Our food and parcel customers stack cartons by hand at the end of short packing lines, and cannot get staff for it. We want to offer them a palletizing collaborative robot arm on a lifting column, complete with its vacuum gripper.

1. Payload 20 kg at the tool face, gripper included. It picks two cartons at once, each 340 × 320 × 190 mm and up to 8 kg, and can release them separately. They must not drop if air or power fails.
2. Reach 1.6 m from the arm's turning axis, tool pointing down. At 1.2 m it must set carton tops anywhere from 0.3 to 1.8 m above the floor.
3. Lift travel at least 600 mm, covered in 8 s.
4. It serves a pallet on either side, 180° apart. A quarter turn at full load and reach takes 2 s at most.
5. It works beside people without a fence, to ISO 10218-1. A stop must hold the arm where it is, and a trapped person must be freed without drive power. Operators teach it by leading it by hand.
6. Tool face to ISO 9409-1-50-4-M6.
7. Our cabinet supplies 48 V DC, 500 W on average, four switched 24 V outputs, and air at 5 bar.
8. The arm is IP54, with no electric cable along its outside.
9. It is anchored to the floor within 650 × 600 mm and weighs at most 300 kg without cartons.
10. Life 20,000 h (two shifts, five years). A joint's electronics must be replaceable without taking the arm apart.
11. 500 a year. Cost matters, but this is a middle-priced machine, not the cheapest.
12. We assemble, machine and weld in house. Suppliers offer castings, forgings, extrusions, mouldings, sheet metal, turned parts, gears, motors, circuit boards and standard components.

---

**1. What the shoulder must hold**

With the tool pointing down, the worst case is the arm stretched level. The payload alone gives 20 × 9.81 × 1.774 = 348 Nm at the shoulder. The arm's own weight brings this to about 710 Nm, an estimate until the links are weighed. Two 8 kg cartons leave 4 kg for the gripper. Its sheet, ejectors and cups come to 2.3 + 0.5 + 1.1 = 3.9 kg before hoses, so it must be weighed, and its plate cut lighter if it is over.

**2. Column beside the arm, not under it**

A single-stage telescopic column under the foot cannot close below its own stroke plus guide length, and its guides overlap least at full height. I put a carriage on two full-length rails beside the arm. The foot then comes down to 540 mm and rises 700 mm.

The price is an overhang of 752 mm from J1 to the rail seats. The rails see 710 + 95 × 9.81 × 0.75 = 1.4 kNm, or about 1.7 kNm with the bracket's weight and the cylinder's offset. With blocks 164 mm apart, that is 1700 / 0.164 / 2 = 5.2 kN on each, a tenth of the usual 50 kN rating of size 35.

The lifted mass is about 160 kg, so the cylinder pushes 1.6 kN of its rated 4 kN.

With the power off, its brake would keep the carriage down on a trapped person. The cylinder therefore has a hand drive at its back, 245 mm above the floor. With the stop pressed, a ratchet pushed into its square engages the screw and moves the carriage 5 mm a turn. The brake stays closed and slips, at an assumed 6 kN, so the carriage cannot sink. This takes (1600 + 6000) × 0.005 / (2π × 0.8) = 7.6 Nm, or 30 N on a 250 mm ratchet, which is kept beside the release key. That the brake still holds after slipping is to be tested.

**3. Six axes, three of them parallel**

A roll-pitch-roll wrist would need differently shaped housings. With J2, J3 and J4 parallel, J4 alone keeps the tool pointing down, and one wrist housing serves three times. The links are 845 and 734 mm, and the wrist adds 195 mm.

**4. A longer motor instead of a counterbalance**

J1's motor would give J2 only 4.1 × 160 × 0.8 = 525 Nm, too little for 710. A spring counterbalance would add a mechanism at the shoulder. Lengthening the motor stack from 26 to 50 mm gives 7.9 × 160 × 0.8 = 1011 Nm. Only the motor, the joint's leads, the motor case, rotor shaft and cable tube differ from J1's. Gear efficiency of 0.8 is assumed throughout.

| Joint | Needed | Rated / peak |
|---|---|---|
| J1 | acceleration only | 523 / 900 Nm |
| J2 | about 710 Nm | 800 / 1100 Nm |
| J3 | about 355 Nm, estimated | 382 / 700 Nm |
| J4, tool down | 20 × 9.81 × 0.195 = 38 Nm, plus the wrist | 87 / 204 Nm |
| J5, J6, tool down | acceleration and off-centre load | 87 / 204 Nm |

J2's brake holds 8 × 160 = 1280 Nm, 1.8 times the static load. J3's holds 5 × 160 = 800 Nm against 355.

**5. One hollow cartridge in three sizes**

Each joint has a strain wave gear, a frameless motor, a brake and two encoders round a cable tube. A crossed roller ring carries weight and tilt.

The torque sensor's rim is screwed to that ring and its hub to the gear. Its four spokes therefore carry torque only, which contact detection and hand guiding both need. At 1100 Nm each spoke takes 1100 / 4 / 0.049 = 5.6 kN, or 21 MPa shear over 27 × 10 mm of 7075.

The rotor's rear bearing is clamped and takes the gear's thrust. The front one floats on a wave spring.

**6. Light links, stiff bracket**

- Upper arm: 6061 tube, 140 × 4 mm, bonded and pinned on cast cones. At its bored end, 1100 Nm gives 22 MPa.
- Forearm: 116 × 3 mm tube on turned cuffs. J3's peak of 700 Nm gives 28 MPa.
- Bracket: 6 mm stainless channel. A belly plate closes most of its length to a box, because an open channel twists under an arm stretched sideways.
- Carriage: its mast reaches over the cylinder, with a rib against bending.

**7. Processes for 500 a year**

- Housings, foot, elbow and cones are A356 castings. Cores form the housings' hollows, and the fits, faces and holes are then machined.
- Caps number 3000 a year in three sizes, enough for PC-ABS moulds. Their screw wells are drafted.
- Sensors, flanges, shafts and cuffs are turned. Windows and bolt circles follow.
- The lift is laser-cut and bent 304. Rail and block beds are milled after welding, so weld distortion does not reach the rails.
- Gears, roller rings, motors, brakes, encoders, rails, cylinder, cups, ejectors and valves are bought.

**8. Wires inside, air outside**

Power, data and two stop lines pass through the hollow joints as flexible wires. In J1 and J4 to J6 a flat service loop shares the twist over 490 and 290 mm of free length.

Either stop line alone takes off the torque and sets every brake. A battery-fed key in the cabinet releases the brakes for moving the arm by hand.

Two 8 mm air hoses run outside in four holders. A heat-set recoil at the wrist stores the length it needs. Each hose feeds one carton's ejector, which has a non-return valve. Four cups hold 4 × π × 46² × 0.04 = 1060 N at 0.4 bar, against 78 N of carton.

**9. Seams against dust and spray**

Every spigot has an O-ring and a rubber band over its screws. At each turning seam, foam presses an acetal ring against the housing. Caps close on foam gaskets.

**10. Assembly**

1. Build rotor, flange and motor case into a cartridge, then add gear, brake and encoders.
2. Bolt cartridge and roller ring into the housing and add the sensor. J1 and J2 then get their heat plate and board.
3. Weld and mill column and carriage. Fit rails and cylinder, and run the carriage on from above.
4. Wire J1 through the foot's open sole, then bolt the foot down.
5. Add J2, upper arm, J3, elbow, forearm, wrist and tool flange. Tie J3's harness through the elbow's open neck before the forearm goes on, tie J4's and J5's before the next joint does, and plug in the tool board before the tool flange does. Tighten each collar and stretch on its band.
6. Plug in the other harnesses and fit the caps, gripper and hoses.

**11. Service**

Three M4 screws (two at the wrist) open a cap onto the drive board and its plugs. The arm stays assembled. The torque sensors' boards lie behind the seams, so the arm must be parted there, or lifted off its plate for J1's, to change one.

**12. Check against the brief**

1. Payload: met by estimate at J2, 710 of 800 Nm. J3's 355 of 382 Nm is too close for an estimate: the links must be weighed, and J3's motor lengthened if need be. Cartons release separately. Holding after air loss is to be tested; leaky card may need a vacuum reservoir.
2. Reach: met, √(1774² + 243²) = 1791 mm. The cups hang 297 mm below J4. To carry a carton over a 1.8 m stack, J4 stands 801 mm above the raised shoulder, which leaves √(1579² − 801²) + 195 = 1556 mm. At 0.3 m J4 is only 189 mm below the lowered shoulder.
3. Lift: met, 700 mm of travel; 600 mm takes 6 s at 100 mm/s plus starting and stopping.
4. Swing: J1 turns ±360°, but the mast behind it and the outside hoses limit this in use, so 180° with hoses is to be tested. With an estimated 185 kg m², a quarter turn takes 90/100 + 1.745 / (900/185) = 1.26 s; to be tested. Near people it must run slower, so safety scanners must report anyone close, also behind the column and behind either full pallet. At 1.6 m the arm strikes like 185/1.6² = 72 kg. Against a chest of 40 kg and 25 N/mm that is a joint mass of 25.7 kg, and the 280 N of ISO/TS 15066 allow 280/√(25.7 × 25,000) = 0.35 m/s. The quarter turn then takes 2.51/0.35 = 7.2 s, so the 2 s are missed while anyone is near. Near the floor a shin allows only 260/√(36.8 × 60,000) = 0.175 m/s, or 14 s. The buyer must be asked whether this will do. The contact force is to be measured.
5. Safety and hand guiding: to be tested. Pinching under the lift: missed, since the carriage comes down to 260 mm above the floor. A pressure-sensitive edge under bracket and carriage must stop the lift; how far it has to give while the lift stops, and how its lead crosses the stroke, are to be worked out. Freeing a person without drive power: the cylinder's hand drive winds carriage and arm up off a person, by estimate. The key releases the arm's six joints, but raising the stretched arm at J2 takes 710/1.774 = 400 N plus friction, and pushed with less it can sink while its brake is lifted; a way to support it must be worked out. The model that follows has neither this edge nor this support, the scanners of point 4, the seals of point 8, the transport frame of point 9 or the amplifiers' move of point 10, and must not be released without them.
6. Tool face: met, four M6 on a 50 mm circle.
7. Supply: built for 48 V, 24 V at the air valves, and 5 bar. The 500 W average is an estimate to be tested. The cabinet must also give the arm 45 A for seconds and the lift 12 A, which the buyer has yet to confirm, and hold the lift's servo drive, the safety relay and the release key.
8. No electric cable runs along the arm: met. IP54: not shown, since the cap screws and the foot's sole have no seals in the model yet. Both need them before the dust and spray tests.
9. Footprint: met, 560 × 520 mm. Mass: 268 of 300 kg by estimate, to be weighed. It does not stand safely without anchors, so a transport frame as wide as the floor plate carries the bracket until they are tight. It reaches 580 mm in front of the plate, to under J1. About that end the stretched arm and its gripper tip with 710 − 348 + 70 = 432 Nm, and the lift's 202 kg hold against them with 202 × 9.81 × 0.71 = 1.4 kNm.
10. Life: 10,000 × (523/500)³ × 2000/800 = 28,600 h for J2's gear at an assumed mean of 500 Nm and 800 rpm; to be tested. The life of the other gears, the lift's screw and the twisting wires is still to be worked out. Electronics access: missed, since the drive boards come out under the caps but the torque sensors' boards do not. The amplifiers must move onto the drive boards, with the gauges' leads through the hollow shafts; motor noise on them and their life under the joints' twist are to be tested.
11. Price: not costed; suppliers' quotes are needed before release.

**Risks that stay open**

- J2 and J3 have little reserve. Twenty kilograms on top of the gripper would take J2 to about 780 Nm, and J3 to about 391, over its 382.
- J2's phase wires carry 16.5 A each at rated torque. How warm their bundle gets is to be tested.
- The column is open at the back and soft in twist. Its sway when J1 starts is to be tested; if it is too much, the back needs cross plates.
- The outside hoses can snag. Their run must be tried over the whole working range, and holders added where they catch.

design.py (build123d, millimetres) builds the pieces and their assembly, and ends with product, the parts list, where each made piece names the folder of its shop programs. Its other words: bodies: what moves as one, the first standing still; joins: how the copies of a body hold; joints: a tree, each at 0 in the pose drawn; couples: gears, screws, belts and cables; order: each copy with the way it comes from, and how far; show: about six seconds of the product at work; stands: false if it is held, hung or bolted down; mounted: what a wall, door or bench holds; yearly: how many are made in a year; spec: the ratings, loads, sizes and flows of such a product; drives: what moves each axis; tools: tool points with their payload; unit: two parts of one bought reducer or screw; harnesses: wires and cables with their ends, holds and runs, cut to length. Part 1 of 4:

FILE: design.py
"""Six-axis collaborative palletizing arm with an offset wrist, on a lifting column, with a vacuum gripper."""
import math
from collections import defaultdict
from dataclasses import dataclass, replace
from functools import cache
from typing import NamedTuple

from build123d import *


# ---------------------------------------------------------------- Skeleton and pose
BASE_Z = 560  # underside of the foot above the floor
SHOULDER_HEIGHT = 246
UPPER_ARM = 845
FOREARM = 734
TOOL_REACH = 204  # J5 to the tool face
CELL_ANGLE = 17  # the lift against the arm's plane
LEAN = 2  # upper arm behind upright
DROOP = 30.5  # forearm below level
GRIPPER_ANGLE = 12

# ---------------------------------------------------------------- Fits and threads
PRESS = 0.02  # on the radius
BEARING_FIT = 0.005  # k5, on the radius
SLIP = 0.02  # on the radius
PILOT = 0.035  # on the radius of spigots over 100 across
BOND = 0.05  # glue line
EDGE = 0.5  # lead-in chamfer
PITCH = {2.5: 0.45, 3: 0.5, 4: 0.7, 5: 0.8, 6: 1, 8: 1.25, 10: 1.5, 12: 1.75, 16: 2}
TAP_DRILL = {2.5: 2.05, 3: 2.5, 4: 3.3, 5: 4.2, 6: 5, 8: 6.8, 10: 8.5, 12: 10.2, 16: 14}
CLEARANCE = {2.5: 2.7, 3: 3.4, 4: 4.5, 5: 5.5, 6: 6.6, 8: 9, 10: 11, 12: 13.5}
CAP_HEAD = {2.5: 4.5, 3: 5.5, 4: 7, 5: 8.5, 6: 10, 8: 13, 10: 16, 12: 18}
HEX_KEY = {2.5: 2, 3: 2.5, 4: 3, 5: 4, 6: 5, 8: 6, 10: 8, 12: 10}
SUNK_HEAD = 2.24  # ISO 10642, in diameters
HEAD_SINK = 0.3


class Screws(NamedTuple):
    d: float
    length: float
    count: int = 1
    radius: float = 0


@dataclass(frozen=True)
class Family:
    """The hollow shaft and what sits round and in it. Sizes across are radii."""
    name: str
    bearing: int
    journal: float
    bearing_seat: float
    seal_seat: float
    shaft_end: float
    shaft_bore: float
    tube: float
    tube_bore: float
    tail_bearing: int
    tail: float
    tail_seat: float
    tail_width: float
    brake: float
    brake_width: float
    brake_screws: Screws
    motor_disc: float
    output_disc: float


@dataclass(frozen=True)
class DriveBoard:
    """A drive board and the places of its sockets. Sizes across are radii."""
    name: str
    radius: float
    posts: float
    hole: float
    bundle: float
    turn: float  # in its housing
    notch: tuple  # where it begins, its width, how many
    shaft: tuple
    branch: tuple
    motor: tuple
    thermistor: tuple
    brake: tuple
    encoder: tuple
    sensor: tuple


@dataclass(frozen=True)
class Size:
    """One size of joint. Sizes across are radii; levels count from the housing's mouth toward its cap."""
    name: str
    family: Family
    board: DriveBoard
    radius: float
    wall: float
    mouth: float  # from the crossing of barrel and branch
    neck: float  # from that crossing to the face of the branch's collar
    spigot: float
    socket: float
    spigot_wall: float
    collar_screws: Screws
    gear: int
    ratio: int
    cup: float
    pitch_radius: float
    boss: float
    boss_bore: float
    spline: float
    spline_width: float
    spline_screws: Screws
    ring_bore: float
    race: float
    gear_radius: float
    ring_level: float
    ring_width: float
    ring_pilot: float
    gear_screws: Screws
    output_screws: Screws
    head_room: float  # depth of the counterbores in circular spline and outer ring
    hub: float
    hub_screws: Screws
    dowels: Screws
    spoke: float
    slit: float
    ledge_bore: float
    ledge: float
    stator: float
    stator_length: float
    stack: float
    rotor: float
    rotor_seat: float
    case: float
    case_screws: Screws
    leads: tuple  # radius, angle, hole
    standoff: float
    post_radius: float
    post_length: float
    post_angles: tuple

    band = property(lambda s: s.neck - s.radius * KNUCKLE_END / 100)
    screw_row = property(lambda s: s.band // 2)
    band_seat = property(lambda s: s.radius - BAND_WALL)
    sensor_length = property(lambda s: s.socket + GAP)
    rim = property(lambda s: s.ring_bore - SENSOR_PILOT[0])
    boss_level = property(lambda s: SENSOR_WEB + OUTPUT_WIDTH - s.sensor_length)
    gear_length = property(lambda s: s.boss_level + s.cup)
    spline_level = property(lambda s: s.gear_length - s.spline_width)
    ring_back = property(lambda s: s.ring_level + s.ring_width)
    ledge_level = property(lambda s: s.gear_length + FLANGE_PLATE)
    case_level = property(lambda s: s.gear_length + FLANGE_STEP)
    stator_level = property(lambda s: s.gear_length + FLANGE_PILOT + END_ROOM)
    floor_level = property(lambda s: s.stator_level + s.stator_length + END_ROOM)
    back_level = property(lambda s: s.floor_level + CASE_FLOOR)
    rear_level = property(lambda s: s.back_level - BEARING_WIDTH)
    disc_level = property(lambda s: s.back_level + s.family.brake_width)
    tail_level = property(lambda s: s.disc_level + DISC_HUB - s.family.tail_width)
    board_level = property(lambda s: s.back_level + s.standoff)
    end_turn = property(lambda s: (s.stator_length - s.stack) / 2)


# ---------------------------------------------------------------- Joints: all but radius
SHOULDERS = Family(
    "Shoulder", bearing=6810, journal=25, bearing_seat=32.5, seal_seat=29, shaft_end=24, shaft_bore=20.5, tube=18.5, tube_bore=15.5,
    tail_bearing=6707, tail=17.5, tail_seat=22, tail_width=5, brake=42, brake_width=16, brake_screws=Screws(3, 30, 3, 38), motor_disc=34, output_disc=26)
ARM = Family(
    "Arm", bearing=6808, journal=20, bearing_seat=26, seal_seat=23.5, shaft_end=19, shaft_bore=15, tube=13.5, tube_bore=10,
    tail_bearing=6705, tail=12.5, tail_seat=16, tail_width=4, brake=37, brake_width=16, brake_screws=Screws(3, 30, 3, 33), motor_disc=29, output_disc=22)
WRIST = Family(
    "Wrist", bearing=6805, journal=12.5, bearing_seat=18.5, seal_seat=16, shaft_end=12, shaft_bore=9.5, tube=8.3, tube_bore=6,
    tail_bearing=6702, tail=7.5, tail_seat=10.5, tail_width=4, brake=28.5, brake_width=16, brake_screws=Screws(3, 30, 3, 24.5), motor_disc=20.5, output_disc=14.5)
ARM_BOARD = DriveBoard(
    "Arm", radius=58, posts=51, hole=11, bundle=3.5, turn=90, notch=(36, 48, 1),
    shaft=(24, 3), branch=(3, -45), motor=(-33.5, 25), thermistor=(-15, 31.5), brake=(37, 32), encoder=(21, 31), sensor=(24, -33))
WRIST_BOARD = DriveBoard(
    "Wrist", radius=45, posts=40, hole=8, bundle=2, turn=0, notch=(28, 16, 2),
    shaft=(19, -4), branch=(32, -6), motor=(-24.5, 22), thermistor=(-13.5, 33), brake=(-14, -28), encoder=(18, -24), sensor=(33, 12))
LARGE = Size(
    "Large", SHOULDERS, ARM_BOARD, radius=106, wall=6, mouth=116, neck=134, spigot=98, socket=26, spigot_wall=16, collar_screws=Screws(6, 16, 18),
    gear=45, ratio=160, cup=58.5, pitch_radius=57, boss=40, boss_bore=22, spline=77.5, spline_width=19, spline_screws=Screws(6, 25, 16, 70),
    ring_bore=60, race=77.5, gear_radius=96, ring_level=1, ring_width=25, ring_pilot=82,
    gear_screws=Screws(6, 55, 16, 89), output_screws=Screws(6, 35, 16, 65.5), head_room=6.5,
    hub=40, hub_screws=Screws(10, 25, 8, 30), dowels=Screws(8, 20, 4, 34), spoke=32, slit=5, ledge_bore=82, ledge=14,
    stator=57.5, stator_length=40, stack=26, rotor=35, rotor_seat=28.5, case=65.5, case_screws=Screws(4, 12, 4, 61.5),
    leads=(50, 202, 11), standoff=71.5, post_radius=87, post_length=70, post_angles=(90, 180, 270))
MEDIUM = Size(
    "Medium", ARM, ARM_BOARD, radius=82, wall=5, mouth=114, neck=104, spigot=75, socket=20, spigot_wall=12, collar_screws=Screws(5, 12, 16),
    gear=40, ratio=160, cup=53, pitch_radius=51, boss=34, boss_bore=17, spline=67.5, spline_width=17, spline_screws=Screws(6, 25, 16, 60),
    ring_bore=54, race=64, gear_radius=75.5, ring_level=6, ring_width=16, ring_pilot=67.5,
    gear_screws=Screws(4, 55, 20, 71.5), output_screws=Screws(4, 30, 16, 57.5), head_room=0,
    hub=36, hub_screws=Screws(10, 25, 8, 25), dowels=Screws(6, 20, 4, 29), spoke=26, slit=4, ledge_bore=67, ledge=11,
    stator=47, stator_length=38, stack=26, rotor=29, rotor_seat=23.5, case=55, case_screws=Screws(4, 12, 4, 51),
    leads=(41.5, 202, 9), standoff=30, post_radius=67, post_length=50, post_angles=(90, 180, 270))
SMALL = Size(
    "Small", WRIST, WRIST_BOARD, radius=63, wall=4.5, mouth=112, neck=81, spigot=56.5, socket=16, spigot_wall=10, collar_screws=Screws(4, 10, 10),
    gear=25, ratio=100, cup=37, pitch_radius=32, boss=21, boss_bore=10, spline=42.5, spline_width=10, spline_screws=Screws(4, 16, 16, 37.5),
    ring_bore=35, race=44.5, gear_radius=55, ring_level=5, ring_width=14, ring_pilot=47,
    gear_screws=Screws(4, 40, 12, 51), output_screws=Screws(4, 25, 12, 38.5), head_room=0,
    hub=22, hub_screws=Screws(6, 25, 8, 15), dowels=Screws(3, 20, 4, 18), spoke=14, slit=3, ledge_bore=46.5, ledge=9,
    stator=38, stator_length=25, stack=13, rotor=23.5, rotor_seat=19, case=45, case_screws=Screws(3, 12, 4, 41.5),
    leads=(32.5, 90, 8), standoff=30, post_radius=51, post_length=30, post_angles=(120, 240))
LONG_STACK = 50  # J2 lifts arm and payload: the large joint with a longer motor, under a board at the same level
LONG = replace(LARGE, stack=LONG_STACK, stator_length=LONG_STACK + 2 * LARGE.end_turn, standoff=LARGE.standoff + LARGE.stack - LONG_STACK)
LONG_KINDS = ("motor case", "stator", "magnet rotor", "rotor shaft", "cable tube")  # all its other pieces are J1's
ROOT = replace(SMALL, spigot_wall=13, collar_screws=Screws(5, 12, 18))  # the forearm's collar: the wrist's size, for the elbow's moment

# The skin of every housing. Its sections fan out from the inner corner between barrel and branch:
# angle; widest line and crown, in percent of the radius from that corner; fullness of the inner and the outer half.
KNUCKLE_END = 105
KNUCKLE = [
    (0, 105, 205, 2, 2), (9, 106.3, 207.6, 2, 2), (18, 110.4, 215.5, 2.05, 2), (26, 116.8, 228, 2.1, 2),
    (33, 125, 243, 2.2, 2), (39, 133.5, 256, 2.3, 2.05), (45, 138, 264, 2.35, 2.2), (51, 133.5, 262, 2.3, 2.5),
    (57, 125, 251.5, 2.2, 2.85), (63, 117.8, 238, 2.15, 3), (69, 112.5, 226, 2.05, 2.75), (76, 108.2, 214, 2, 2.3),
    (83, 105.8, 207, 2, 2.05), (90, 105, 205, 2, 2)]
SEAM_LEVEL, SEAM_START, SEAM_BEND = 0.04, 0.14, 0.5  # the cap's seam, in radii
SEAM_ANGLE = 52
CAP_WALL, CAP_BOSS, CAP_WELL = 2.5, 11, 7.5
GASKET, GASKET_FITTED, GASKET_WIDTH = 3.2, 2.1, 4  # foam
LUG_WIDTH, LUG_HEIGHT, SPOT_FACE = 10, 13, 1.5
ZERO_HOLE, ZERO_HOLE_LEVEL = 4, 42  # in the back of the wrist's barrels, for the pin of the zeroing gauge
GAP = 2  # between a collar and the housing that turns on it
BAND_WALL, BAND_PLAY, BAND_GRIP = 1.5, 0.4, 0.25
SLIDE_RING, SEAM_FOAM = 1, 1.5  # the foam, squeezed by a third, presses the ring on the housing's mouth
SHOULDER = 4  # width of the step at the bottom of a socket
CORD, GROOVE_WIDTH, GROOVE_DEPTH, GROOVE_LAND = 2, 2.7, 1.55, 2.5  # O-ring on each spigot
KEY_PIN, KEY_ANGLE, KEY_LEVEL, KEY_PROUD = Screws(4, 10), 180, 4, 3.5  # clocks each spigot in a slot of its collar
SENSOR_WEB, SENSOR_PILOT = 10, (1.5, 3)  # the pilot in the roller ring: wall, length
OUTPUT_WIDTH, OUTPUT_PILOT, OUTPUT_PLAY = 5, 3, 0.15
FLANGE_PLATE, FLANGE_STEP, FLANGE_PILOT, FLANGE_BOSS, CENTRING = 4, 9, 11, 14.5, 2  # steps of the bearing flange
REGISTER = 8  # length of the housing's seat for the flange
CUP_BOSS, CAM_HUB, CAM_ROOM = 12, 4, 1.5
BEARING_WIDTH, SEAL_WIDTH, WAVE_SPRING = 7, 4, 1.5
END_ROOM, CASE_FLOOR = 1, 10
DISC_HUB, DISC_HEIGHT, READER_HEIGHT = 3, 6.5, 9
PCB = 1.6
BOARD_ANGLES = (55, 125, 235, 305)
BOARD_SCREW, CAP_SCREW, STUD, POST_FLATS = Screws(3, 6), Screws(4, 8), 5, {3: 5.5, 4: 7}
HEAT_PLATE, HEAT_BORE, HEAT_WINDOW, HEAT_PILLAR, BOARD_SPACER, SPACER_SCREW = 4, 35, 32, 10, 3, Screws(3, 8)  # under the boards of J1 and J2
HEAT_LEVEL = LARGE.board_level - BOARD_SPACER - HEAT_PLATE - LARGE.mouth
SHORT_POST = (LARGE.post_length - HEAT_LEVEL - HEAT_PLATE, CAP_SCREW.d, 2 * STUD)
MOTOR_PEG, MOTOR_PEGS = 3, ((-10.9, -2.3), (10.9, -2.3))  # of the Mega-Fit header on the arm's drive board
GAP_PAD, GAP_PAD_AT = (36, 28, 3.4), (-32, 2)
FOIL, FOIL_TAIL = 0.3, 10
SENSOR_BOARD, SENSOR_BOARD_CORNER = (22, 54), 5
SENSOR_BOARD_START, SENSOR_BOARD_HOLES, SENSOR_SCREW = -9, (3, 10), Screws(2.5, 6)  # from the rim's bore

# ---------------------------------------------------------------- Foot and links
FOOT_RADIUS, FOOT_RIM, FOOT_CONE, FOOT_WALL, FOOT_BLEND = 140, 38, 76, 9, 25
FOOT_HEIGHT = SHOULDER_HEIGHT - LARGE.mouth - GAP
FOOT_SCREWS, FOOT_SEAT, WASHER = Screws(12, 35, 4, 125), 20.5, 2.5
RECESS_CENTRE, RECESS_RADIUS, RECESS_ANGLE = 118, 10.5, 28
DOWEL, DOWEL_LENGTH, DOWEL_RADIUS, DOWEL_SLOT = 8, 20, 134, 11
PALE_RING = 8
FOOT_CLOCK = 60  # J1's sensor in the foot
SOCKET_Z, SOCKET_ANGLE, SOCKET_THREAD, SOCKET_HEAD, SOCKET_NOSE = 19, 70, (20, 1.5), 27, 24  # the arm's connector
UPPER_TUBE, UPPER_WALL, UPPER_LAP = 70, 4, 60
FORE_TUBE, FORE_WALL, FORE_LAP = 58, 3, 50
LAP_BORING, LAP_BOND = 0.5, 0.15  # the tubes' ends are bored true for the glue line
SHOULDER_BORE, ELBOW_BORE, CUFF_BORE = 55.5, 63, 50.5  # of the laps
LAP_PIN, UPPER_PIN_ANGLE, FORE_PIN_ANGLE = Screws(6, 8), 125, 0  # two flush pins clock and back up each bond
LAP_PIN_LEVELS = {UPPER_TUBE: (10, 50), FORE_TUBE: (30, 42)}  # from the tube's end
SHOULDER_CONE, ELBOW_CONE, CUFF = (16, 58, 70), (12, 32, 40), (8, 20, 25)  # from the collar: cone begins, ends, tube begins
ELBOW_SIDE, ELBOW_NECK, ELBOW_CROWN = 88, 100, 8
UPPER_START = LARGE.neck + SHOULDER_CONE[2]
UPPER_LENGTH = UPPER_ARM - UPPER_START - MEDIUM.neck - ELBOW_CONE[2]
FORE_START = ELBOW_NECK + CUFF[2]
FORE_LENGTH = FOREARM - FORE_START - SMALL.neck - CUFF[2]
TIE_MOUNT, SENSOR_TIE_ANGLE, SENSOR_TIE_INSET = (20, 8, 5), 90, 10  # on a torque sensor: from its board, and from its spigot

# ---------------------------------------------------------------- Tool flange, ISO 9409-1-50-4-M6
TOOL_LENGTH = TOOL_REACH - SMALL.mouth - GAP
TOOL_PILOT, TOOL_STEP, TOOL_RECESS = (31.5, 3), (52, 10), (15.75, 6)  # radius, height
TOOL_SCREWS, TOOL_DOWEL, TOOL_DOWEL_LENGTH = Screws(6, 12, 4, 25), 6, 10
TOOL_FLOOR, TOOL_ROOM = 17, 54
TOOL_PORT_Z, BUTTON_ANGLES, PORT_ANGLES = 40, (212, 140), (266, 320)
BUTTON_THREAD, BUTTON_HEAD, PORT_THREAD, PORT_HEAD, PORT_NOSE, PANEL_THREAD = (16, 1), 22, (12, 1), 19, 8, 12
TOOL_PANEL, TOOL_PANEL_DEPTH = (46, 36, 7), 3  # the recess round each button and socket: height, width, corner
TOOL_BOARD, TOOL_BOARD_POSTS, TOOL_STANDOFF = 44, 39, 6

# ---------------------------------------------------------------- Gripper and hose holders
CUP_PITCH, CUP_RADIUS, CUP_HEIGHT, CUP_HEX = (158, 184), 50, 28, 9
G_QUARTER, G_PITCH, CUP_STUD = 13.16, 1.337, 12  # G1/4
STEM_HEX, STEM_HEIGHT = 28, 46
GRIPPER_SHEET, SPINE_WIDTH, SPINE_HEIGHT, SPINE_TOP, SPINE_LENGTH, SPINE_TIP = 3, 84, 53, 110, 440, 10
PLATE_LOBE, PLATE_BAR, PLATE_WINDOW = 23, 118, 33
EJECTOR_START, EJECTOR_BODY, EJECTOR_HOLES, EJECTOR_SCREW = 70, (96, 30, 26), (14, 82), Screws(4, 10)
EJECTOR_PORTS, SILENCER = (12, 32, 50, 68, 86), (11, 70)
EJECTOR_SOCKET = (4, 8)  # M8, for its vacuum switch and release valve
CARTON, CARTON_SHIFT, FLAP_SEAM = (338, 322, 193), (-25, 7), 3
HOSE, CUP_HOSE, HOSE_ARCH = 8, 6, 124
RECOIL, RECOIL_PITCH, RECOIL_TURNS = 80, 18, 4.25  # heat-set turns of the air hoses (98 Shore A): mean diameter, pitch
TIE_SLOTS = (14, 10)  # down the spine's cheek, and apart
STRAP, HOLDER, HOLDER_EYE = (2, 10), (36, 34, 20), (23, 15)
BUCKLE_ANGLES, STRAP_TAIL, HOLDER_SEAM, HOLDER_SCREWS = {UPPER_TUBE: 115, FORE_TUBE: -90}, {UPPER_TUBE: 28, FORE_TUBE: 10}, 0.8, (7, 2.5, 22)  # heads: across, high, apart
UPPER_HOLDERS, FORE_HOLDERS = ((240, 55), (610, 143)), ((135, 155), (608, 155))  # along the link, and round it

# ---------------------------------------------------------------- Lift
BASE_PLATE, TONGUE, TONGUE_SCREW, TONGUE_HOLES = 12, (230, 175), Screws(10, 30), ((85, 152), (85, -20))
BRACKET_TOP = BASE_Z - BASE_PLATE
BRACKET_SHEET, BRACKET_BEND, BRACKET_WIDTH, BRACKET_TIP, BRACKET_ROOT, BRACKET_DEPTHS = 6, 12, 244, 66, 695, (140, 220)
BRACKET_SPLAY = 2  # each side, widening toward the carriage
BRACKET_WINDOWS, BRACKET_WINDOW, SIDE_HOLES, END_HOLES = (285, 475), (150, 190), ((55, 56), (375, 70)), ((-54, 66), (54, 66))
BRACKET_SLOPE = math.degrees(math.atan((BRACKET_DEPTHS[1] - BRACKET_DEPTHS[0]) / (BRACKET_ROOT + BRACKET_TIP)))
BELLY, BELLY_WINDOW = 512, (160, 120)  # closes the bracket to a box against the arm's twist
VALVES_AT, MANIFOLD, VALVE, VALVE_PORTS, VALVE_SCREWS = 410, (130, 50, 25), (22, 116, 35), (-36, -14, 10, 34), Screws(5, 16, 2, 58)
CARRIAGE_SHEET, CARRIAGE_BEND, CARRIAGE_WIDTH, CARRIAGE_BOTTOM = 10, 15, 404, 280
MAST_WIDTH, MAST_TOP, MAST_REACH, MAST_FLARE = 80, 1400, 195, 130
RIB_DEPTH, RIB_FOOT, RIB_RISE = 70, 105, 55
RIB_TABS, RIB_TAB, RIB_TAB_PITCH, RIB_TAB_FIRST, RIB_SLOT = 6, 50, 150, 580, 16  # stitch-welded in slots of the mast
RAIL_GAUGE, RAIL, RAIL_PITCH, RAIL_SCREWS, RAIL_END, RAIL_SEAT = 296, (34, 29), 115, Screws(8, 25, 10), 35, 17
BLOCK, BLOCK_BODY, BLOCK_FLANGE, BLOCK_HOLES, BLOCK_LEVELS, BLOCK_SCREW = (100, 112, 48), 64, 16, (82, 62), (338, 502), Screws(8, 25)
RAIL_BED, BLOCK_BED, BED_ROOM, BED_END = 1.5, 1, 4, 15  # milled after welding; rail and blocks of one side lie against the bed's edge
COLUMN_FACE = BRACKET_ROOT + CARRIAGE_SHEET - BLOCK_BED + BLOCK[2] - RAIL_BED
COLUMN_SHEET, COLUMN_BEND, COLUMN_WIDTH, COLUMN_DEPTH, COLUMN_TOP = 10, 15, 420, 230, 1290
COLUMN_WINDOWS, COLUMN_WINDOW = ((300, 780), (1040, 1215)), 110
RAIL_LENGTH = 2 * RAIL_END + (RAIL_SCREWS.count - 1) * RAIL_PITCH
FLOOR_PLATE, FLOOR_SIZE, ANCHOR_HOLE, ANCHOR_EDGE = 15, (560, 520), 18, 40
CYLINDER_Y, CYLINDER, CYLINDER_TOP, CYLINDER_ROD = 840, 95, 1125, 32
CYLINDER_FOOT, CYLINDER_HOLES, CYLINDER_SCREW = (170, 110, 16), (140, 70), Screws(10, 30)
CYLINDER_HEAD, CYLINDER_SEAM, CYLINDER_GLAND, GREASE_PORT = 72, 1.5, (26, 8), (9, 5, 22)  # gland: radius, height; port: across, deep, below the top
CYLINDER_SOCKET, CYLINDER_SOCKET_Z = (13, 25), 120
HAND_DRIVE, HAND_DRIVE_Z = (13, 15, 13), 230  # radius, height, square for a ratchet
CLEVIS, CLEVIS_HOLES, CLEVIS_DROP, CLEVIS_SCREW = (76, 12), 56, 36, Screws(8, 35)
FORK, ROD_EYE, CLEVIS_PIN = (18, 54, 28), (22, 22), (10, 62)  # radius and width; the fork's gap
LIFT_RANGE = (-20, 680)
LOOP_X, LOOP_WIDTH, LOOP_EAR, CONDUIT = 250, 228, (80, 60), 31  # the feed hangs in a U of conduit beside the column
ARM_CABLE, CABLE_CLAMPS, CLAMP, CLAMP_SCREW = 12, ((460, 72), (560, 80)), (16, 10, 3), Screws(6, 10)  # clamp: width, screw beside the cable, wall
LOOP_SCREW_X = LOOP_X - CONDUIT / 2 - CLAMP[1]
LOOP_TAB_Y, LOOP_TAB_Z = BRACKET_ROOT + CARRIAGE_SHEET + CONDUIT + 2 * CLAMP[2] + LOOP_WIDTH, CARRIAGE_BOTTOM + sum(LIFT_RANGE) / 2


# ================================================================ Modelling helpers
def sin(angle):
    return math.sin(math.radians(angle))


def cos(angle):
    return math.cos(math.radians(angle))


ON_BASE = (Align.CENTER, Align.CENTER, Align.MIN)
UNDER = (Align.CENTER, Align.CENTER, Align.MAX)
FLIP = Rot(180, 0, 0)


class Holes(NamedTuple):
    """Like holes. Each place lies at a mouth, with its z out of the metal."""
    name: str
    places: list
    d: float
    depth: float
    through: bool = True
    tap: float = 0
    tap_depth: float = 0
    pitch: float = 0
    counterbore: tuple = ()
    countersink: float = 0
    reamed: bool = False


def tapped(name, places, d, depth, through=False, pitch=0):
    core, pitch = (d - pitch, pitch) if pitch else (TAP_DRILL[d], PITCH[d])
    return Holes(name, places, core, depth if through else depth + 2 * pitch, through, d, depth, pitch)


def spot_faced(row, head):
    return row._replace(counterbore=(head + 1, SPOT_FACE))


def counterbored(name, places, d, depth):
    return Holes(name, places, CLEARANCE[d], depth, counterbore=(CAP_HEAD[d] + 0.5, d + HEAD_SINK))


def countersunk(name, places, d, depth):
    return Holes(name, places, CLEARANCE[d], depth, countersink=SUNK_HEAD * d + 2 * HEAD_SINK)


def circle_of(screws, z=0, down=False, start=None):
    """Places on a bolt circle, half a pitch off the x axis unless start says otherwise."""
    start = 180 / screws.count if start is None else start
    return at_angles(screws.radius, [start + 360 * k / screws.count for k in range(screws.count)], z, down)


def at_angles(radius, angles, z=0, down=False):
    return [Pos(radius * cos(a), radius * sin(a), z) * (FLIP if down else Pos()) for a in angles]


def corners(pitch_x, pitch_y, z=0):
    return [Pos(i * pitch_x / 2, j * pitch_y / 2, z) for i, j in ((1, 1), (-1, 1), (-1, -1), (1, -1))]


def radial(radius, angles, z):
    return [Rot(0, 0, a) * Pos(radius, 0, z) * Rot(0, 90, 0) for a in angles]


def collar_row(s, radius, collar=Pos()):
    """The radial screws of a collar whose face lies at that place, with z out of its socket."""
    count = s.collar_screws.count
    return [collar * p for p in radial(radius, [360 * (k + 0.5) / count for k in range(count)], -s.screw_row)]


def outline(points, plane=Plane.XY):
    """A sketch through (x, y), (x, y, chamfer) or (x, y, 0, fillet)."""
    with BuildSketch(plane) as sketch:
        with BuildLine():
            Polyline(*[p[:2] for p in points], close=True)
        make_face()
        for p in points:
            if len(p) > 2:
                corner = sketch.vertices().sort_by_distance((*p[:2], 0))[0]
                fillet(corner, p[3]) if len(p) > 3 else chamfer(corner, p[2])
    return sketch.sketch


def turn(points, mode=Mode.ADD):
    """Revolves a profile of (radius, z) about z."""
    return revolve(outline(points, Plane.XZ), Axis.Z, mode=mode)


def band_of(inner, outer, z0, z1):
    return [(inner, z0), (outer, z0), (outer, z1), (inner, z1)]


def drill(rows):
    """Cuts rows of holes; a blind one ends in the drill's point."""
    for row in rows:
        r, mouth = row.d / 2, (row.tap or row.d) / 2
        if row.counterbore:
            wide, deep = row.counterbore
            side = [(wide / 2, EDGE), (wide / 2, -deep), (mouth, -deep)]
        elif row.countersink:
            side = [(row.countersink / 2 + EDGE, EDGE), (mouth, mouth - row.countersink / 2)]
        else:
            side = [(mouth, EDGE)]
        if row.through:
            side += [(mouth, -row.depth - EDGE), (0, -row.depth - EDGE)]
        else:
            side += [(mouth, -row.tap_depth), (r, -row.tap_depth)] if row.tap else []
            side += [(r, -row.depth), (0, -row.depth - (0.5 if row.reamed else 0.6) * r)]
        bit = turn([(0, EDGE), *side], Mode.PRIVATE)
        with Locations(*row.places):
            add(bit, mode=Mode.SUBTRACT)


def hexagon(flats, z=0):
    with BuildSketch(Plane.XY.offset(z)) as sketch:
        RegularPolygon(flats / 2, 6, major_radius=False)
    return sketch.sketch


def oval(plane, inner, outer, half, inner_full=2, outer_full=2):
    """A smooth section from -inner to outer along the plane's x; a fullness of 2 is an ellipse."""
    points = []
    for angle in range(180, 541, 15):
        reach, n = (outer, outer_full) if cos(angle) > 0 else (inner, inner_full)
        k = (abs(cos(angle)) ** n + abs(sin(angle)) ** n) ** (-1 / n)
        points.append(plane.from_local_coords((reach * k * cos(angle), half * k * sin(angle))))
    across, along = plane.y_dir * (half * math.pi / 12), plane.x_dir * ((inner + outer) * math.pi / 24)
    ways = [-across, along, across, -along, -across]
    return Face(Wire([Edge.make_spline(points[6 * q:6 * q + 7], ways[q:q + 2], parameters=list(range(7)), scale=False) for q in range(4)]))


class Fold(NamedTuple):
    """A bent sheet. The web lies under z = 0; a leg hangs from its edge at y = side x edge, between the two x of span.
    The leg's sketch has its y from the end of the bend."""
    web: Sketch
    leg: Sketch
    edge: float
    span: tuple
    sheet: float
    bend: float
    sides: tuple = (1, -1)
    splay: float = 0  # turns the bend line about the origin


def fold(f):
    outside = f.sheet + f.bend
    with BuildSketch(Plane.YZ.offset(f.span[0])) as corner:
        with Locations((f.edge, -outside)):
            Circle(outside)
            Circle(f.bend, mode=Mode.SUBTRACT)
            Rectangle(outside, outside, align=Align.MIN, mode=Mode.INTERSECT)
    bend = extrude(corner.sketch, f.span[1] - f.span[0], dir=(1, 0, 0), mode=Mode.PRIVATE)
    leg = extrude(Plane((0, f.edge + f.bend, -outside), (1, 0, 0), (0, 1, 0)) * f.leg, f.sheet, dir=(0, 1, 0), mode=Mode.PRIVATE)
    wing = [Rot(0, 0, f.splay) * part for part in (bend, leg)]
    extrude(f.web, f.sheet, dir=(0, 0, -1))
    add(wing)
    if -1 in f.sides:
        mirror(wing, Plane.XZ)


# ================================================================ Housings, caps and seams
@cache
def knuckle(radius, down=0):
    """A domed barrel about z that flows into a branch along x; down lengthens the barrel."""
    u = radius / 100
    end = KNUCKLE_END * u
    sections = []
    for angle, widest, crown, *fullness in KNUCKLE:
        plane = Plane((end - widest * u * cos(angle), 0, widest * u * sin(angle) - end), (-cos(angle), 0, sin(angle)), (sin(angle), 0, cos(angle)))
        sections.append(oval(plane, widest * u - (end - radius), (crown - widest) * u, radius, *fullness))
    with BuildPart() as body:
        loft(sections)
        if down:
            extrude(sections[0], down - end, dir=(0, 0, -1))
    return body.part


@cache
def above_seam(s, lift=0):
    """All that lies on the cap's side of the seam, which runs level round the back and climbs over the branch."""
    z, x, far = SEAM_LEVEL * s.radius + lift, SEAM_START * s.radius - lift / 2, 1.5 * s.radius
    with BuildPart() as zone:
        side = outline([(-far, z), (x, z, 0, SEAM_BEND * s.radius - lift), (x + (far - z) * cos(SEAM_ANGLE) / sin(SEAM_ANGLE), far), (-far, far)], Plane.XZ)
        extrude(side, far, both=True)
    return zone.part


def neck_place(s):
    return Location(Plane((s.neck, 0, 0), (0, 0, 1), (1, 0, 0)))


@cache
def socket_room(s):
    """The socket in a collar whose face lies at z = 0, the passage behind it, and the slot for the spigot's key pin."""
    passage, behind = s.spigot - SHOULDER, -s.socket - SHOULDER - 1
    with BuildPart() as room:
        turn([(0, EDGE), (s.spigot + 2 * EDGE, EDGE), (s.spigot, -EDGE), (s.spigot, -s.socket), (passage, -s.socket), (passage, behind), (0, behind)])
        add(key_slot(s))
    return room.part


@cache
def key_slot(s):
    with BuildPart() as slot:
        with Locations(Rot(0, 0, KEY_ANGLE) * Pos(s.spigot, 0, EDGE)):
            Box(2 * (s.radius - s.spigot), KEY_PIN.d + 2 * SLIP, KEY_LEVEL + KEY_PIN.d / 2 + 2 * EDGE, align=UNDER)
    return slot.part


def collar_holes(s, collar):
    return countersunk("collar screws", collar_row(s, s.band_seat, collar), s.collar_screws.d, s.band_seat - s.spigot)


def housing_holes(s):
    zero = Holes("zeroing pin", radial(s.radius, [180], ZERO_HOLE_LEVEL - s.mouth), ZERO_HOLE, ZERO_HOLE, through=False, reamed=True)
    return [tapped("gear screws", circle_of(s.gear_screws, s.ledge_level - s.mouth, down=True), s.gear_screws.d, s.ledge, through=True),
            collar_holes(s, neck_place(s)),
            spot_faced(tapped("cap posts", at_angles(s.post_radius, s.post_angles, SPOT_FACE), CAP_SCREW.d, SPOT_FACE + STUD + 1.5), LUG_WIDTH),
            *[zero] * (s is SMALL)]


@cache
def housing_room(s, stock=0):
    """The inside of a housing, with the gear's ledge and the lugs for the cap's posts."""
    inner, face = s.radius - s.wall, s.ledge_level - s.mouth
    seat, bore, back = s.gear_radius - stock, s.ledge_bore - stock, face + s.ledge
    with BuildPart() as room:
        add(knuckle(inner, s.mouth + 5))
        turn([(s.radius, face - REGISTER), (seat + EDGE, face - REGISTER), (seat, face - REGISTER + EDGE), (seat, face - stock), (bore, face - stock), (bore, back),
              (s.gear_radius, back), (s.radius, back - (s.radius - s.gear_radius) / 3)], Mode.SUBTRACT)
        with BuildSketch(Plane.XY.offset(SPOT_FACE)):
            with Locations(*[Rot(0, 0, a) * Pos(s.post_radius + s.radius / 2, 0) for a in s.post_angles]):
                SlotCenterToCenter(s.radius, LUG_WIDTH)
        extrude(amount=-LUG_HEIGHT, mode=Mode.SUBTRACT)
    return room.part


@cache
def make_housing(s):
    with BuildPart() as housing:
        add(knuckle(s.radius, s.mouth))
        with Locations(neck_place(s)):
            Cylinder(s.band_seat, s.band, align=UNDER)
        add(above_seam(s), mode=Mode.SUBTRACT)
        add(housing_room(s), mode=Mode.SUBTRACT)
        with Locations((0, 0, s.ledge_level - REGISTER - s.mouth)):
            Cylinder(s.gear_radius + 2 * EDGE, s.ledge_level, align=UNDER, mode=Mode.SUBTRACT)
        with Locations(neck_place(s)):
            add(socket_room(s), mode=Mode.SUBTRACT)
        drill(housing_holes(s))
    return housing.part


@cache
def cap_room(s):
    """The inside of a cap, less the bosses that stand on the posts."""
    with BuildPart() as room:
        add(knuckle(s.radius - CAP_WALL))
        for angle in s.post_angles:
            with BuildSketch(Plane.XY.offset(s.post_length)):
                with Locations(Rot(0, 0, angle) * Pos(s.post_radius + CAP_BOSS, 0)):
                    SlotCenterToCenter(2 * CAP_BOSS, CAP_BOSS)
            extrude(amount=s.radius / 2, taper=-1.5, mode=Mode.SUBTRACT)
    return room.part


@cache
def cap_wells(s):
    """The drafted wells in which the cap's screws sit."""
    seat, r = s.post_length + CAP_WALL, CLEARANCE[CAP_SCREW.d] / 2
    with BuildPart() as wells:
        well = turn([(0, s.post_length), (r, s.post_length), (r + 0.05, seat), (CAP_WELL / 2, seat), (CAP_WELL / 2 + 0.5, s.radius), (0, s.radius)], Mode.PRIVATE)
        with Locations(*at_angles(s.post_radius, s.post_angles)):
            add(well)
    return wells.part


@cache
def make_cap(s):
    with BuildPart() as cap:
        add(knuckle(s.radius))
        add(above_seam(s, GASKET_FITTED), mode=Mode.INTERSECT)
        add(cap_room(s), mode=Mode.SUBTRACT)
        add(cap_wells(s), mode=Mode.SUBTRACT)
    return cap.part


@cache
def make_gasket(s):
    with BuildPart() as gasket:
        add(knuckle(s.radius - EDGE))
        add(above_seam(s), mode=Mode.INTERSECT)
        add(above_seam(s, GASKET), mode=Mode.SUBTRACT)
        add(knuckle(s.radius - EDGE - GASKET_WIDTH), mode=Mode.SUBTRACT)
    return gasket.part


@cache
def make_ring(inner, outer, length):
    with BuildPart() as ring:
        with BuildSketch():
            Circle(outer)
            Circle(inner, mode=Mode.SUBTRACT)
        extrude(amount=length)
    return ring.part


def make_band(s):
    return make_ring(s.band_seat - BAND_GRIP, s.radius, s.band + GAP - BAND_PLAY)


def make_slide_ring(s):
    return make_ring(s.spigot + 0.3, s.band_seat - 0.3, SLIDE_RING)


def make_seam_foam(s):
    return make_ring(s.spigot + 0.3, s.band_seat - 0.3, SEAM_FOAM)


# ================================================================ The drive cartridge
# The sensor's rim is screwed to a crossed roller ring, which takes all forces and tilt; the gear drives its hub, so its spokes carry torque only.
# The rotor's rear bearing is the fixed one, and takes the gear's thrust (500 N) both ways: its outer ring is clamped between the case's lip and the brake's body,
# its inner ring between the shaft's shoulder and the brake's pressed hub. The front bearing floats, on a wave spring.
def sensor_board_places(s):
    return [Pos(s.rim + x, 0, 0) * FLIP for x in SENSOR_BOARD_HOLES]


def key_place(s, collar):
    return collar * radial(s.spigot - PILOT, [KEY_ANGLE], -KEY_LEVEL)[0]


def spigot_holes(s):
    """Blind, so that none passes the O-ring by."""
    collar, reach = Pos(0, 0, s.socket), s.collar_screws.length + HEAD_SINK - (s.band_seat - s.spigot)
    return [tapped("collar screws", collar_row(s, s.spigot - PILOT, collar), s.collar_screws.d, reach + 1.6 * PITCH[s.collar_screws.d]),
            Holes("key pin", [key_place(s, collar)], KEY_PIN.d, KEY_PIN.length - KEY_PROUD, through=False, reamed=True)]


def spigot_profile(s):
    """A spigot from its end at z = 0 to beyond its O-ring groove."""
    r, top = s.spigot - PILOT, GROOVE_LAND + GROOVE_WIDTH
    return [(r, 0, 2 * EDGE), (r, GROOVE_LAND), (s.spigot - GROOVE_DEPTH, GROOVE_LAND), (s.spigot - GROOVE_DEPTH, top), (r, top)]


def hub_holes(s, z, depth):
    return [Holes("hub screws", circle_of(s.hub_screws, z, down=True), CLEARANCE[s.hub_screws.d], depth),
            Holes("hub dowels", circle_of(s.dowels, z, down=True), s.dowels.d, depth, reamed=True)]


def sensor_holes(s):
    return [*hub_holes(s, 0, SENSOR_WEB), counterbored("output screws", circle_of(s.output_screws, down=True), s.output_screws.d, s.sensor_length + s.ring_level),
            tapped("board screws", sensor_board_places(s), SENSOR_SCREW.d, SENSOR_SCREW.length - 0.5), *spigot_holes(s)]


def sensor_window(s):
    """One of four windows between the spokes."""
    with BuildSketch() as window:
        Circle(s.rim - EDGE)
        Circle(s.hub, mode=Mode.SUBTRACT)
        with Locations((s.spoke / 2, s.spoke / 2)):
            Rectangle(s.rim, s.rim, align=Align.MIN, mode=Mode.INTERSECT)
        fillet(window.vertices(), s.slit / 2 + 1)
    return window.sketch


def sensor_slit(s):
    with BuildSketch() as slit:
        with Locations(((s.hub + s.rim) / 2, 0)):
            SlotOverall(0.6 * (s.rim - s.hub), s.slit)
    return slit.sketch


@cache
def sensor_blank(s):
    bore, nose, pilot, seat = s.family.tube - EDGE, s.race - 1, s.ring_bore - SLIP, s.sensor_length + s.ring_level
    with BuildPart() as blank:
        turn([(bore, 0, EDGE), *spigot_profile(s), (s.spigot - PILOT, s.sensor_length, EDGE), (nose, s.sensor_length), (nose, seat, 0.3), (pilot, seat),
              (pilot, seat + SENSOR_PILOT[1], 0.3), (s.rim, seat + SENSOR_PILOT[1], 0.8), (s.rim, SENSOR_WEB), (bore, SENSOR_WEB, EDGE)])
    return blank.part


@cache
def make_torque_sensor(s):
    with BuildPart() as sensor:
        add(sensor_blank(s))
        with BuildSketch():
            with PolarLocations(0, 4):
                add([sensor_window(s), sensor_slit(s)])
        extrude(amount=SENSOR_WEB, mode=Mode.SUBTRACT)
        drill(sensor_holes(s))
    return sensor.part


@cache
def make_gauge_foil(s):
    """A polyimide foil with a grid on each spoke. The bridge's lead leaves beside the hub; the tail only insulates the sensor board from the metal."""
    with BuildPart() as foil:
        with BuildSketch():
            Circle(s.hub)
            with PolarLocations(s.hub + 1, 4):
                Rectangle(5, s.spoke - 2)
            Rectangle(s.rim + SENSOR_BOARD_START + SENSOR_BOARD[0], FOIL_TAIL, align=(Align.MIN, Align.CENTER))
            Circle(s.hub - 1.5, mode=Mode.SUBTRACT)
            with Locations(*[(s.rim + x, 0) for x in SENSOR_BOARD_HOLES]):
                Circle(CLEARANCE[SENSOR_SCREW.d] / 2, mode=Mode.SUBTRACT)
        extrude(amount=FOIL)
    return foil.part


def output_flange_holes(s):
    return hub_holes(s, -OUTPUT_WIDTH, OUTPUT_WIDTH)


@cache
def make_output_flange(s):
    """Lies between the flexspline's boss, at z = 0, and the sensor's hub. It clears the spokes, and its O-ring keeps the grease from them."""
    bore, rim, pilot, front = s.family.tube - EDGE, s.rim - OUTPUT_PLAY, s.boss_bore - SLIP, -OUTPUT_WIDTH
    land, floor = (OUTPUT_WIDTH - EDGE - GROOVE_WIDTH) / 2, s.rim - GROOVE_DEPTH
    with BuildPart() as flange:
        turn([(bore, front, 0.3), (s.hub, front), (s.hub, front + EDGE), (rim, front + EDGE), (rim, -land - GROOVE_WIDTH), (floor, -land - GROOVE_WIDTH),
              (floor, -land), (rim, -land), (rim, 0), (pilot, 0), (pilot, OUTPUT_PILOT, EDGE), (bore, OUTPUT_PILOT)])
        drill(output_flange_holes(s))
    return flange.part


@cache
def make_cable_tube(s):
    """Its front sits in the output flange and centres the sensor's hub; its tail carries a bearing and the code ring against a shoulder."""
    f, start, end = s.family, -s.sensor_length, s.disc_level + DISC_HEIGHT + 1
    seat, collar, tail = f.tube - EDGE - SLIP, s.boss_level + OUTPUT_PILOT, f.tail - SLIP
    with BuildPart() as tube:
        turn([(f.tube_bore, start, EDGE), (seat, start, EDGE), (seat, collar), (f.tube, collar), (f.tube, s.tail_level), (tail, s.tail_level),
              (tail, end, 0.3), (f.tube_bore, end, EDGE)])
    return tube.part


def bearing_flange_holes(s):
    mouth, case = s.ring_back - s.gear_length, s.case_screws
    return [Holes("gear screws", circle_of(s.gear_screws, mouth, down=True), CLEARANCE[s.gear_screws.d], FLANGE_PLATE - mouth),
            tapped("spline screws", circle_of(s.spline_screws, down=True), s.spline_screws.d, FLANGE_PILOT, through=True),
            Holes("case screws", circle_of(case, -CENTRING, down=True, start=0), CLEARANCE[case.d], CENTRING + FLANGE_STEP,
                  counterbore=(CAP_HEAD[case.d] + 0.5, CENTRING + case.d + HEAD_SINK))]


@cache
def make_bearing_flange(s):
    """One cup that centres the roller ring, the circular spline and the rotor's front bearing."""
    f, mouth, outside = s.family, s.ring_back - s.gear_length, s.gear_radius - PILOT
    lip, boss, seat = f.journal + 1, f.bearing_seat + 2.5, FLANGE_BOSS - BEARING_WIDTH - WAVE_SPRING
    step = [(s.spline, -CENTRING, 0.3), (s.ring_pilot, -CENTRING)] if s.ring_pilot > s.spline else []
    with BuildPart() as flange:
        turn([(lip, 0, 0.3), (s.spline, 0), *step, (s.ring_pilot, mouth, 0.3), (outside, mouth, EDGE), (outside, FLANGE_PLATE, EDGE),
              (s.ledge_bore - EDGE, FLANGE_PLATE), (s.ledge_bore - EDGE, FLANGE_STEP, EDGE), (s.stator - SLIP, FLANGE_STEP), (s.stator - SLIP, FLANGE_PILOT, EDGE),
              (boss, FLANGE_PILOT), (boss, FLANGE_BOSS, EDGE), (f.bearing_seat, FLANGE_BOSS, EDGE), (f.bearing_seat, seat), (f.seal_seat, seat, 0.3),
              (f.seal_seat, seat - SEAL_WIDTH - EDGE), (lip, seat - SEAL_WIDTH - EDGE, 0.3)])
        drill(bearing_flange_holes(s))
    return flange.part


def board_places(s, z=0):
    return [Rot(0, 0, s.board.turn) * p for p in at_angles(s.board.posts, BOARD_ANGLES, z)]


def motor_case_holes(s):
    back, (radius, angle, hole) = s.back_level - s.case_level, s.leads
    return [tapped("case screws", circle_of(s.case_screws, down=True, start=0), s.case_screws.d, s.case_screws.length - 3),
            tapped("brake screws and standoffs", circle_of(s.family.brake_screws, back) + board_places(s, back) * (s.family is not SHOULDERS), BOARD_SCREW.d, STUD + 1.5),
            Holes("motor leads", at_angles(radius, [angle], back), hole, CASE_FLOOR)]


@cache
def make_motor_case(s):
    f = s.family
    floor, back = s.floor_level - s.case_level, s.back_level - s.case_level
    step, lip, seat = floor - END_ROOM - s.end_turn, f.bearing_seat - 2, s.rear_level - s.case_level
    with BuildPart() as case:
        turn([(s.stator, 0, EDGE), (s.case, 0, EDGE), (s.case, back, EDGE), (f.bearing_seat, back, EDGE), (f.bearing_seat, seat), (lip, seat, 0.3),
              (lip, floor, EDGE), (s.stator - 1, floor), (s.stator - 1, step), (s.stator, step)])
        drill(motor_case_holes(s))
    return case.part


@cache
def make_rotor_shaft(s):
    f, start, cam = s.family, s.spline_level - CAM_HUB, s.gear_length - CAM_ROOM
    end, journal, shoulder = f.shaft_end + PRESS, f.journal + BEARING_FIT, f.journal + 1.5
    front, magnets, tail = s.gear_length + FLANGE_BOSS, s.stator_level + s.end_turn, s.disc_level + DISC_HUB
    with BuildPart() as shaft:
        turn([(f.shaft_bore, start), (end, start, EDGE), (end, cam), (journal, cam + CAM_ROOM), (journal, front), (shoulder, front), (shoulder, magnets - 2),
              (s.rotor_seat + 1.5, magnets - 2, EDGE), (s.rotor_seat + 1.5, magnets), (s.rotor_seat - BOND, magnets), (s.rotor_seat - BOND, magnets + s.stack, EDGE),
              (shoulder, magnets + s.stack), (shoulder, s.rear_level), (journal, s.rear_level), (journal, s.back_level - 2 * EDGE), (end, s.back_level - 0.2), (end, tail, EDGE),
              (f.tail_seat, tail, 0.3), (f.tail_seat, s.tail_level - EDGE), (f.shaft_bore, s.tail_level - EDGE)])
    return shaft.part


# A bought crossed roller ring and a bought cup-type strain wave gear set, without rollers and teeth
def roller_track(s, play):
    middle, size = s.ring_level + s.ring_width / 2, s.ring_width / 5
    return [(s.race + play, middle - size), (s.race + play + size, middle), (s.race + play, middle + size)]


def bolt_holes(s, screws, level, depth):
    row = Holes("screws", circle_of(screws, level, down=True), CLEARANCE[screws.d], depth)
    return [row._replace(counterbore=(CAP_HEAD[screws.d] + 1, s.head_room)) if s.head_room else row]


def inner_ring_holes(s):
    return [tapped("output screws", circle_of(s.output_screws, s.ring_level, down=True), s.output_screws.d, s.ring_width, through=True)]


@cache
def make_roller_inner(s):
    with BuildPart() as ring:
        turn([(s.ring_bore, s.ring_level, EDGE), (s.race, s.ring_level), *roller_track(s, 0), (s.race, s.ring_back), (s.ring_bore, s.ring_back)])
        drill(inner_ring_holes(s))
    return ring.part


@cache
def make_roller_outer(s):
    bore, pilot = s.race + BOND, s.ring_pilot - BEARING_FIT
    with BuildPart() as ring:
        turn([(bore, s.ring_level), (s.gear_radius, s.ring_level, EDGE), (s.gear_radius, s.ring_back, EDGE), (pilot, s.ring_back), (pilot, s.ring_back + CENTRING, 0.3),
              (pilot - CENTRING, s.ring_back + CENTRING), (pilot - CENTRING, s.ring_back), (bore, s.ring_back), *roller_track(s, BOND)[::-1]])
        drill(bolt_holes(s, s.gear_screws, s.ring_level, s.ring_width))
    return ring.part

@cache
def make_circular_spline(s):
    outside = s.spline - BEARING_FIT
    with BuildPart() as spline:
        turn([(s.pitch_radius, s.spline_level), (outside, s.spline_level, EDGE), (outside, s.gear_length, EDGE), (s.pitch_radius, s.gear_length)])
        drill(bolt_holes(s, s.spline_screws, s.spline_level, s.spline_width))
    return spline.part


def flexspline_holes(s):
    screws, dowels = hub_holes(s, s.boss_level, CUP_BOSS)
    return [tapped(screws.name, screws.places, s.hub_screws.d, CUP_BOSS, through=True), dowels]


@cache
def make_flexspline(s):
    inner, outer, front, end = s.pitch_radius - 1.2, s.pitch_radius - 0.2, s.boss_level, s.gear_length - 1
    with BuildPart() as cup:
        turn([(s.boss_bore, front, EDGE), (s.boss, front), (s.boss, front + 3), (outer, front + 3, 0, 1), (outer, end), (inner, end), (inner, front + 4),
              (s.boss, front + 4), (s.boss, front + CUP_BOSS), (s.boss_bore, front + CUP_BOSS)])
        drill(flexspline_holes(s))
    return cup.part


@cache
def make_wave_generator(s):
    bore, rim, start, end = s.family.shaft_end, s.pitch_radius - 1.3, s.spline_level, s.gear_length - CAM_ROOM
    with BuildPart() as cam:
        turn([(bore, start - CAM_HUB), (bore + 5, start - CAM_HUB), (bore + 5, start), (rim, start, EDGE), (rim, end, EDGE), (bore, end)])
        turn(band_of(0.8 * rim, 0.94 * rim, start, start + 2), Mode.SUBTRACT)
    return cam.part


@cache
def make_stator(s):
    bore, core, turns = s.rotor + 0.7, s.stator - BOND, s.stator - 2
    a, b = s.end_turn, s.end_turn + s.stack
    with BuildPart() as stator:
        turn([(bore + 1, 0, 0, 2), (turns, 0, 0, 2), (turns, a), (core, a), (core, b), (turns, b), (turns, s.stator_length, 0, 2),
              (bore + 1, s.stator_length, 0, 2), (bore + 1, b), (bore, b), (bore, a), (bore + 1, a)])
    return stator.part


@cache
def make_brake(f):
    """Magnet body, armature and end plate; the friction disc runs in the slot between the last two."""
    bore, slot = f.shaft_end + 4, f.brake_screws.radius - 3
    with BuildPart() as brake:
        turn([(bore, 0), (f.brake, 0, EDGE), (f.brake, f.brake_width, EDGE), (bore, f.brake_width)])
        turn(band_of(bore - 1, slot, f.brake_width - 5, f.brake_width - 2), Mode.SUBTRACT)
        drill([Holes("screws", circle_of(f.brake_screws, f.brake_width), CLEARANCE[f.brake_screws.d], f.brake_width)])
    return brake.part


@cache
def make_brake_disc(f):
    with BuildPart() as disc:
        turn(band_of(f.shaft_end, f.shaft_end + 3, 2, f.brake_width + EDGE))
        turn(band_of(f.shaft_end, f.journal + 1.5, 0, 2))
        turn(band_of(f.shaft_end, f.brake_screws.radius - 3.5, f.brake_width - 4.8, f.brake_width - 2.2))
    return disc.part


@cache
def make_motor_disc(f):
    with BuildPart() as disc:
        turn([(f.shaft_end + BOND, EDGE), (f.motor_disc, EDGE), (f.motor_disc, DISC_HEIGHT), (f.output_disc + 1.5, DISC_HEIGHT), (f.output_disc + 1.5, DISC_HUB), (f.shaft_end + BOND, DISC_HUB)])
    return disc.part


@cache
def make_output_disc(f):
    """Its hub seats on the inner ring of the tube's bearing."""
    with BuildPart() as disc:
        turn([(f.tail, DISC_HUB), (f.tube, DISC_HUB), (f.tube, DISC_HUB + EDGE), (f.output_disc, DISC_HUB + EDGE), (f.output_disc, DISC_HEIGHT), (f.tail, DISC_HEIGHT)])
    return disc.part


@cache
def make_encoder_reader(f):
    with BuildPart() as reader:
        turn(band_of(f.tail + 1.5, f.brake, READER_HEIGHT - PCB, READER_HEIGHT))
        with Locations(*circle_of(f.brake_screws)):
            Cylinder(3.4, READER_HEIGHT, align=ON_BASE)
        with Locations((0, f.output_disc + 0.5, READER_HEIGHT - PCB)):
            Box(6, 9, 0.5, align=UNDER)
        drill([countersunk("screws", circle_of(f.brake_screws, READER_HEIGHT), f.brake_screws.d, READER_HEIGHT)])
    return reader.part


# ================================================================ Circuit boards
@cache
def make_drive_board(b):
    start, width, count = b.notch
    with BuildPart() as board:
        with BuildSketch():
            Circle(b.radius)
            Circle(b.hole, mode=Mode.SUBTRACT)
            with PolarLocations(b.radius, count, 90):
                RectangleRounded(2 * (b.radius - start), width, 3, mode=Mode.SUBTRACT)
            with Locations(*at_angles(b.posts, BOARD_ANGLES)):
                Circle(BOARD_SCREW.d / 2 + 0.1, mode=Mode.SUBTRACT)
            if b is ARM_BOARD:
                with Locations(b.motor), Locations(*MOTOR_PEGS):
                    Circle(MOTOR_PEG / 2, mode=Mode.SUBTRACT)
        extrude(amount=PCB)
    return board.part


def heat_plate_holes():
    return [tapped("board screws", board_places(LARGE, HEAT_PLATE), SPACER_SCREW.d, HEAT_PLATE, through=True)]


@cache
def make_heat_plate():
    """Leads the transistors' heat into the housing by three pillars."""
    b, reach, ear = LARGE.board, LARGE.post_radius + 7, HEAT_PILLAR
    half = [(b.radius, b.radius / 2, 0, 10), (ear, reach, 0, 6), (-ear, reach, 0, 6), (-b.radius - ear, b.posts, 0, 20), (-reach, ear, 0, 6)]
    with BuildPart() as plate:
        with BuildSketch():
            add(outline([*half, *[(p[0], -p[1], *p[2:]) for p in half[::-1]]]))
            Circle(HEAT_BORE / 2, mode=Mode.SUBTRACT)
            with Locations((-b.notch[0], 0)):
                RectangleRounded(HEAT_WINDOW, b.notch[1] + 2, 8, align=(Align.MAX, Align.CENTER), mode=Mode.SUBTRACT)
            with Locations(*at_angles(LARGE.post_radius, LARGE.post_angles)):
                Circle(CLEARANCE[CAP_SCREW.d] / 2, mode=Mode.SUBTRACT)
        extrude(amount=HEAT_PLATE)
        drill(heat_plate_holes())
    return plate.part


@cache
def make_heat_pillar():
    with BuildPart() as pillar:
        add(make_standoff(HEAT_LEVEL, CAP_SCREW.d))
        add(make_ring(CAP_SCREW.d / 2 + 1, HEAT_PILLAR / 2, HEAT_LEVEL))
    return pillar.part


@cache
def make_gap_pad():
    with BuildPart() as pad:
        Box(*GAP_PAD, align=ON_BASE)
    return pad.part


@cache
def make_sensor_board():
    x0, x1, y = SENSOR_BOARD_START, SENSOR_BOARD_START + SENSOR_BOARD[0], SENSOR_BOARD[1] / 2
    with BuildPart() as board:
        with BuildSketch():
            add(outline([(x0, -y), (x1, -y, SENSOR_BOARD_CORNER), (x1, y, SENSOR_BOARD_CORNER), (x0, y)]))
            with Locations(*[(x, 0) for x in SENSOR_BOARD_HOLES]):
                Circle(CLEARANCE[SENSOR_SCREW.d] / 2, mode=Mode.SUBTRACT)
        extrude(amount=PCB)
    return board.part


def tool_board_places(z=0):
    return at_angles(TOOL_BOARD_POSTS, (55, 175, 295), z)


@cache
def make_tool_board():
    with BuildPart() as board:
        with BuildSketch():
            Circle(TOOL_BOARD)
            with Locations(*tool_board_places()):
                Circle(BOARD_SCREW.d / 2 + 0.1, mode=Mode.SUBTRACT)
        extrude(amount=PCB)
    return board.part


@cache
def make_grommet(b):
    """A split rubber strain relief that grips the harness in a board's centre hole."""
    with BuildPart() as grommet:
        turn([(b.bundle, -1, EDGE), (b.hole + 1, -1), (b.hole + 1, 0), (b.hole, 0), (b.hole, PCB), (b.hole + 1, PCB),
              (b.hole + 1, PCB + 1.5), (b.bundle + 2, PCB + 4), (b.bundle, PCB + 4, EDGE)])
    return grommet.part


@cache
def make_tie_mount():
    with BuildPart() as mount:
        Box(*TIE_MOUNT, align=UNDER)
        chamfer(mount.edges().filter_by(Axis.Y).group_by(Axis.Z)[0], 3)
        with Locations((0, 0, -TIE_MOUNT[2] / 2)):
            Box(5, TIE_MOUNT[1], 2, mode=Mode.SUBTRACT)
    return mount.part


# ================================================================ Foot, links and tool flange
FOOT_COLLAR = Pos(0, 0, FOOT_HEIGHT) * Rot(0, 0, FOOT_CLOCK)


def foot_outside():
    seat = FOOT_HEIGHT - LARGE.band - PALE_RING
    return [(FOOT_RADIUS, 0, 2 * EDGE), (FOOT_RADIUS, FOOT_RIM, 0, FOOT_BLEND), (LARGE.radius, FOOT_CONE, 0, FOOT_BLEND), (LARGE.radius, seat),
            (LARGE.band_seat, seat), (LARGE.band_seat, FOOT_HEIGHT, EDGE)]


@cache
def foot_room():
    """The drafted hollow under the foot, less four bosses for its bolts and two for its dowels."""
    top, passage = FOOT_HEIGHT - LARGE.socket, LARGE.spigot - SHOULDER
    with BuildPart() as room:
        turn([(0, -5), (FOOT_RADIUS - FOOT_WALL + 1, -5), (FOOT_RADIUS - FOOT_WALL - 0.5, FOOT_RIM - 4, 0, FOOT_BLEND - FOOT_WALL),
              (passage + 2, FOOT_CONE - 3, 0, FOOT_BLEND), (passage - 1, FOOT_HEIGHT + 5), (0, FOOT_HEIGHT + 5)])
        for angle in range(45, 360, 90):
            boss = Rot(0, 0, angle) * Pos(0, 0, -6) * foot_recess(FOOT_WALL - 2, FOOT_RADIUS)
            extrude(boss, top, dir=(0, 0, 1), taper=-5, mode=Mode.SUBTRACT)
        with Locations(*at_angles(DOWEL_RADIUS, (90, 270), -6)):
            Cone(DOWEL + 1, DOWEL + 4, FOOT_CONE, align=ON_BASE, mode=Mode.SUBTRACT)
    return room.part


def foot_recess(more=0, reach=FOOT_RADIUS + 30):
    """The V in which one bolt sits."""
    apex = RECESS_CENTRE - (RECESS_RADIUS + more) / sin(RECESS_ANGLE)
    half = (reach - apex) * sin(RECESS_ANGLE) / cos(RECESS_ANGLE)
    return outline([(apex, 0, 0, RECESS_RADIUS + more), (reach, -half), (reach, half)])
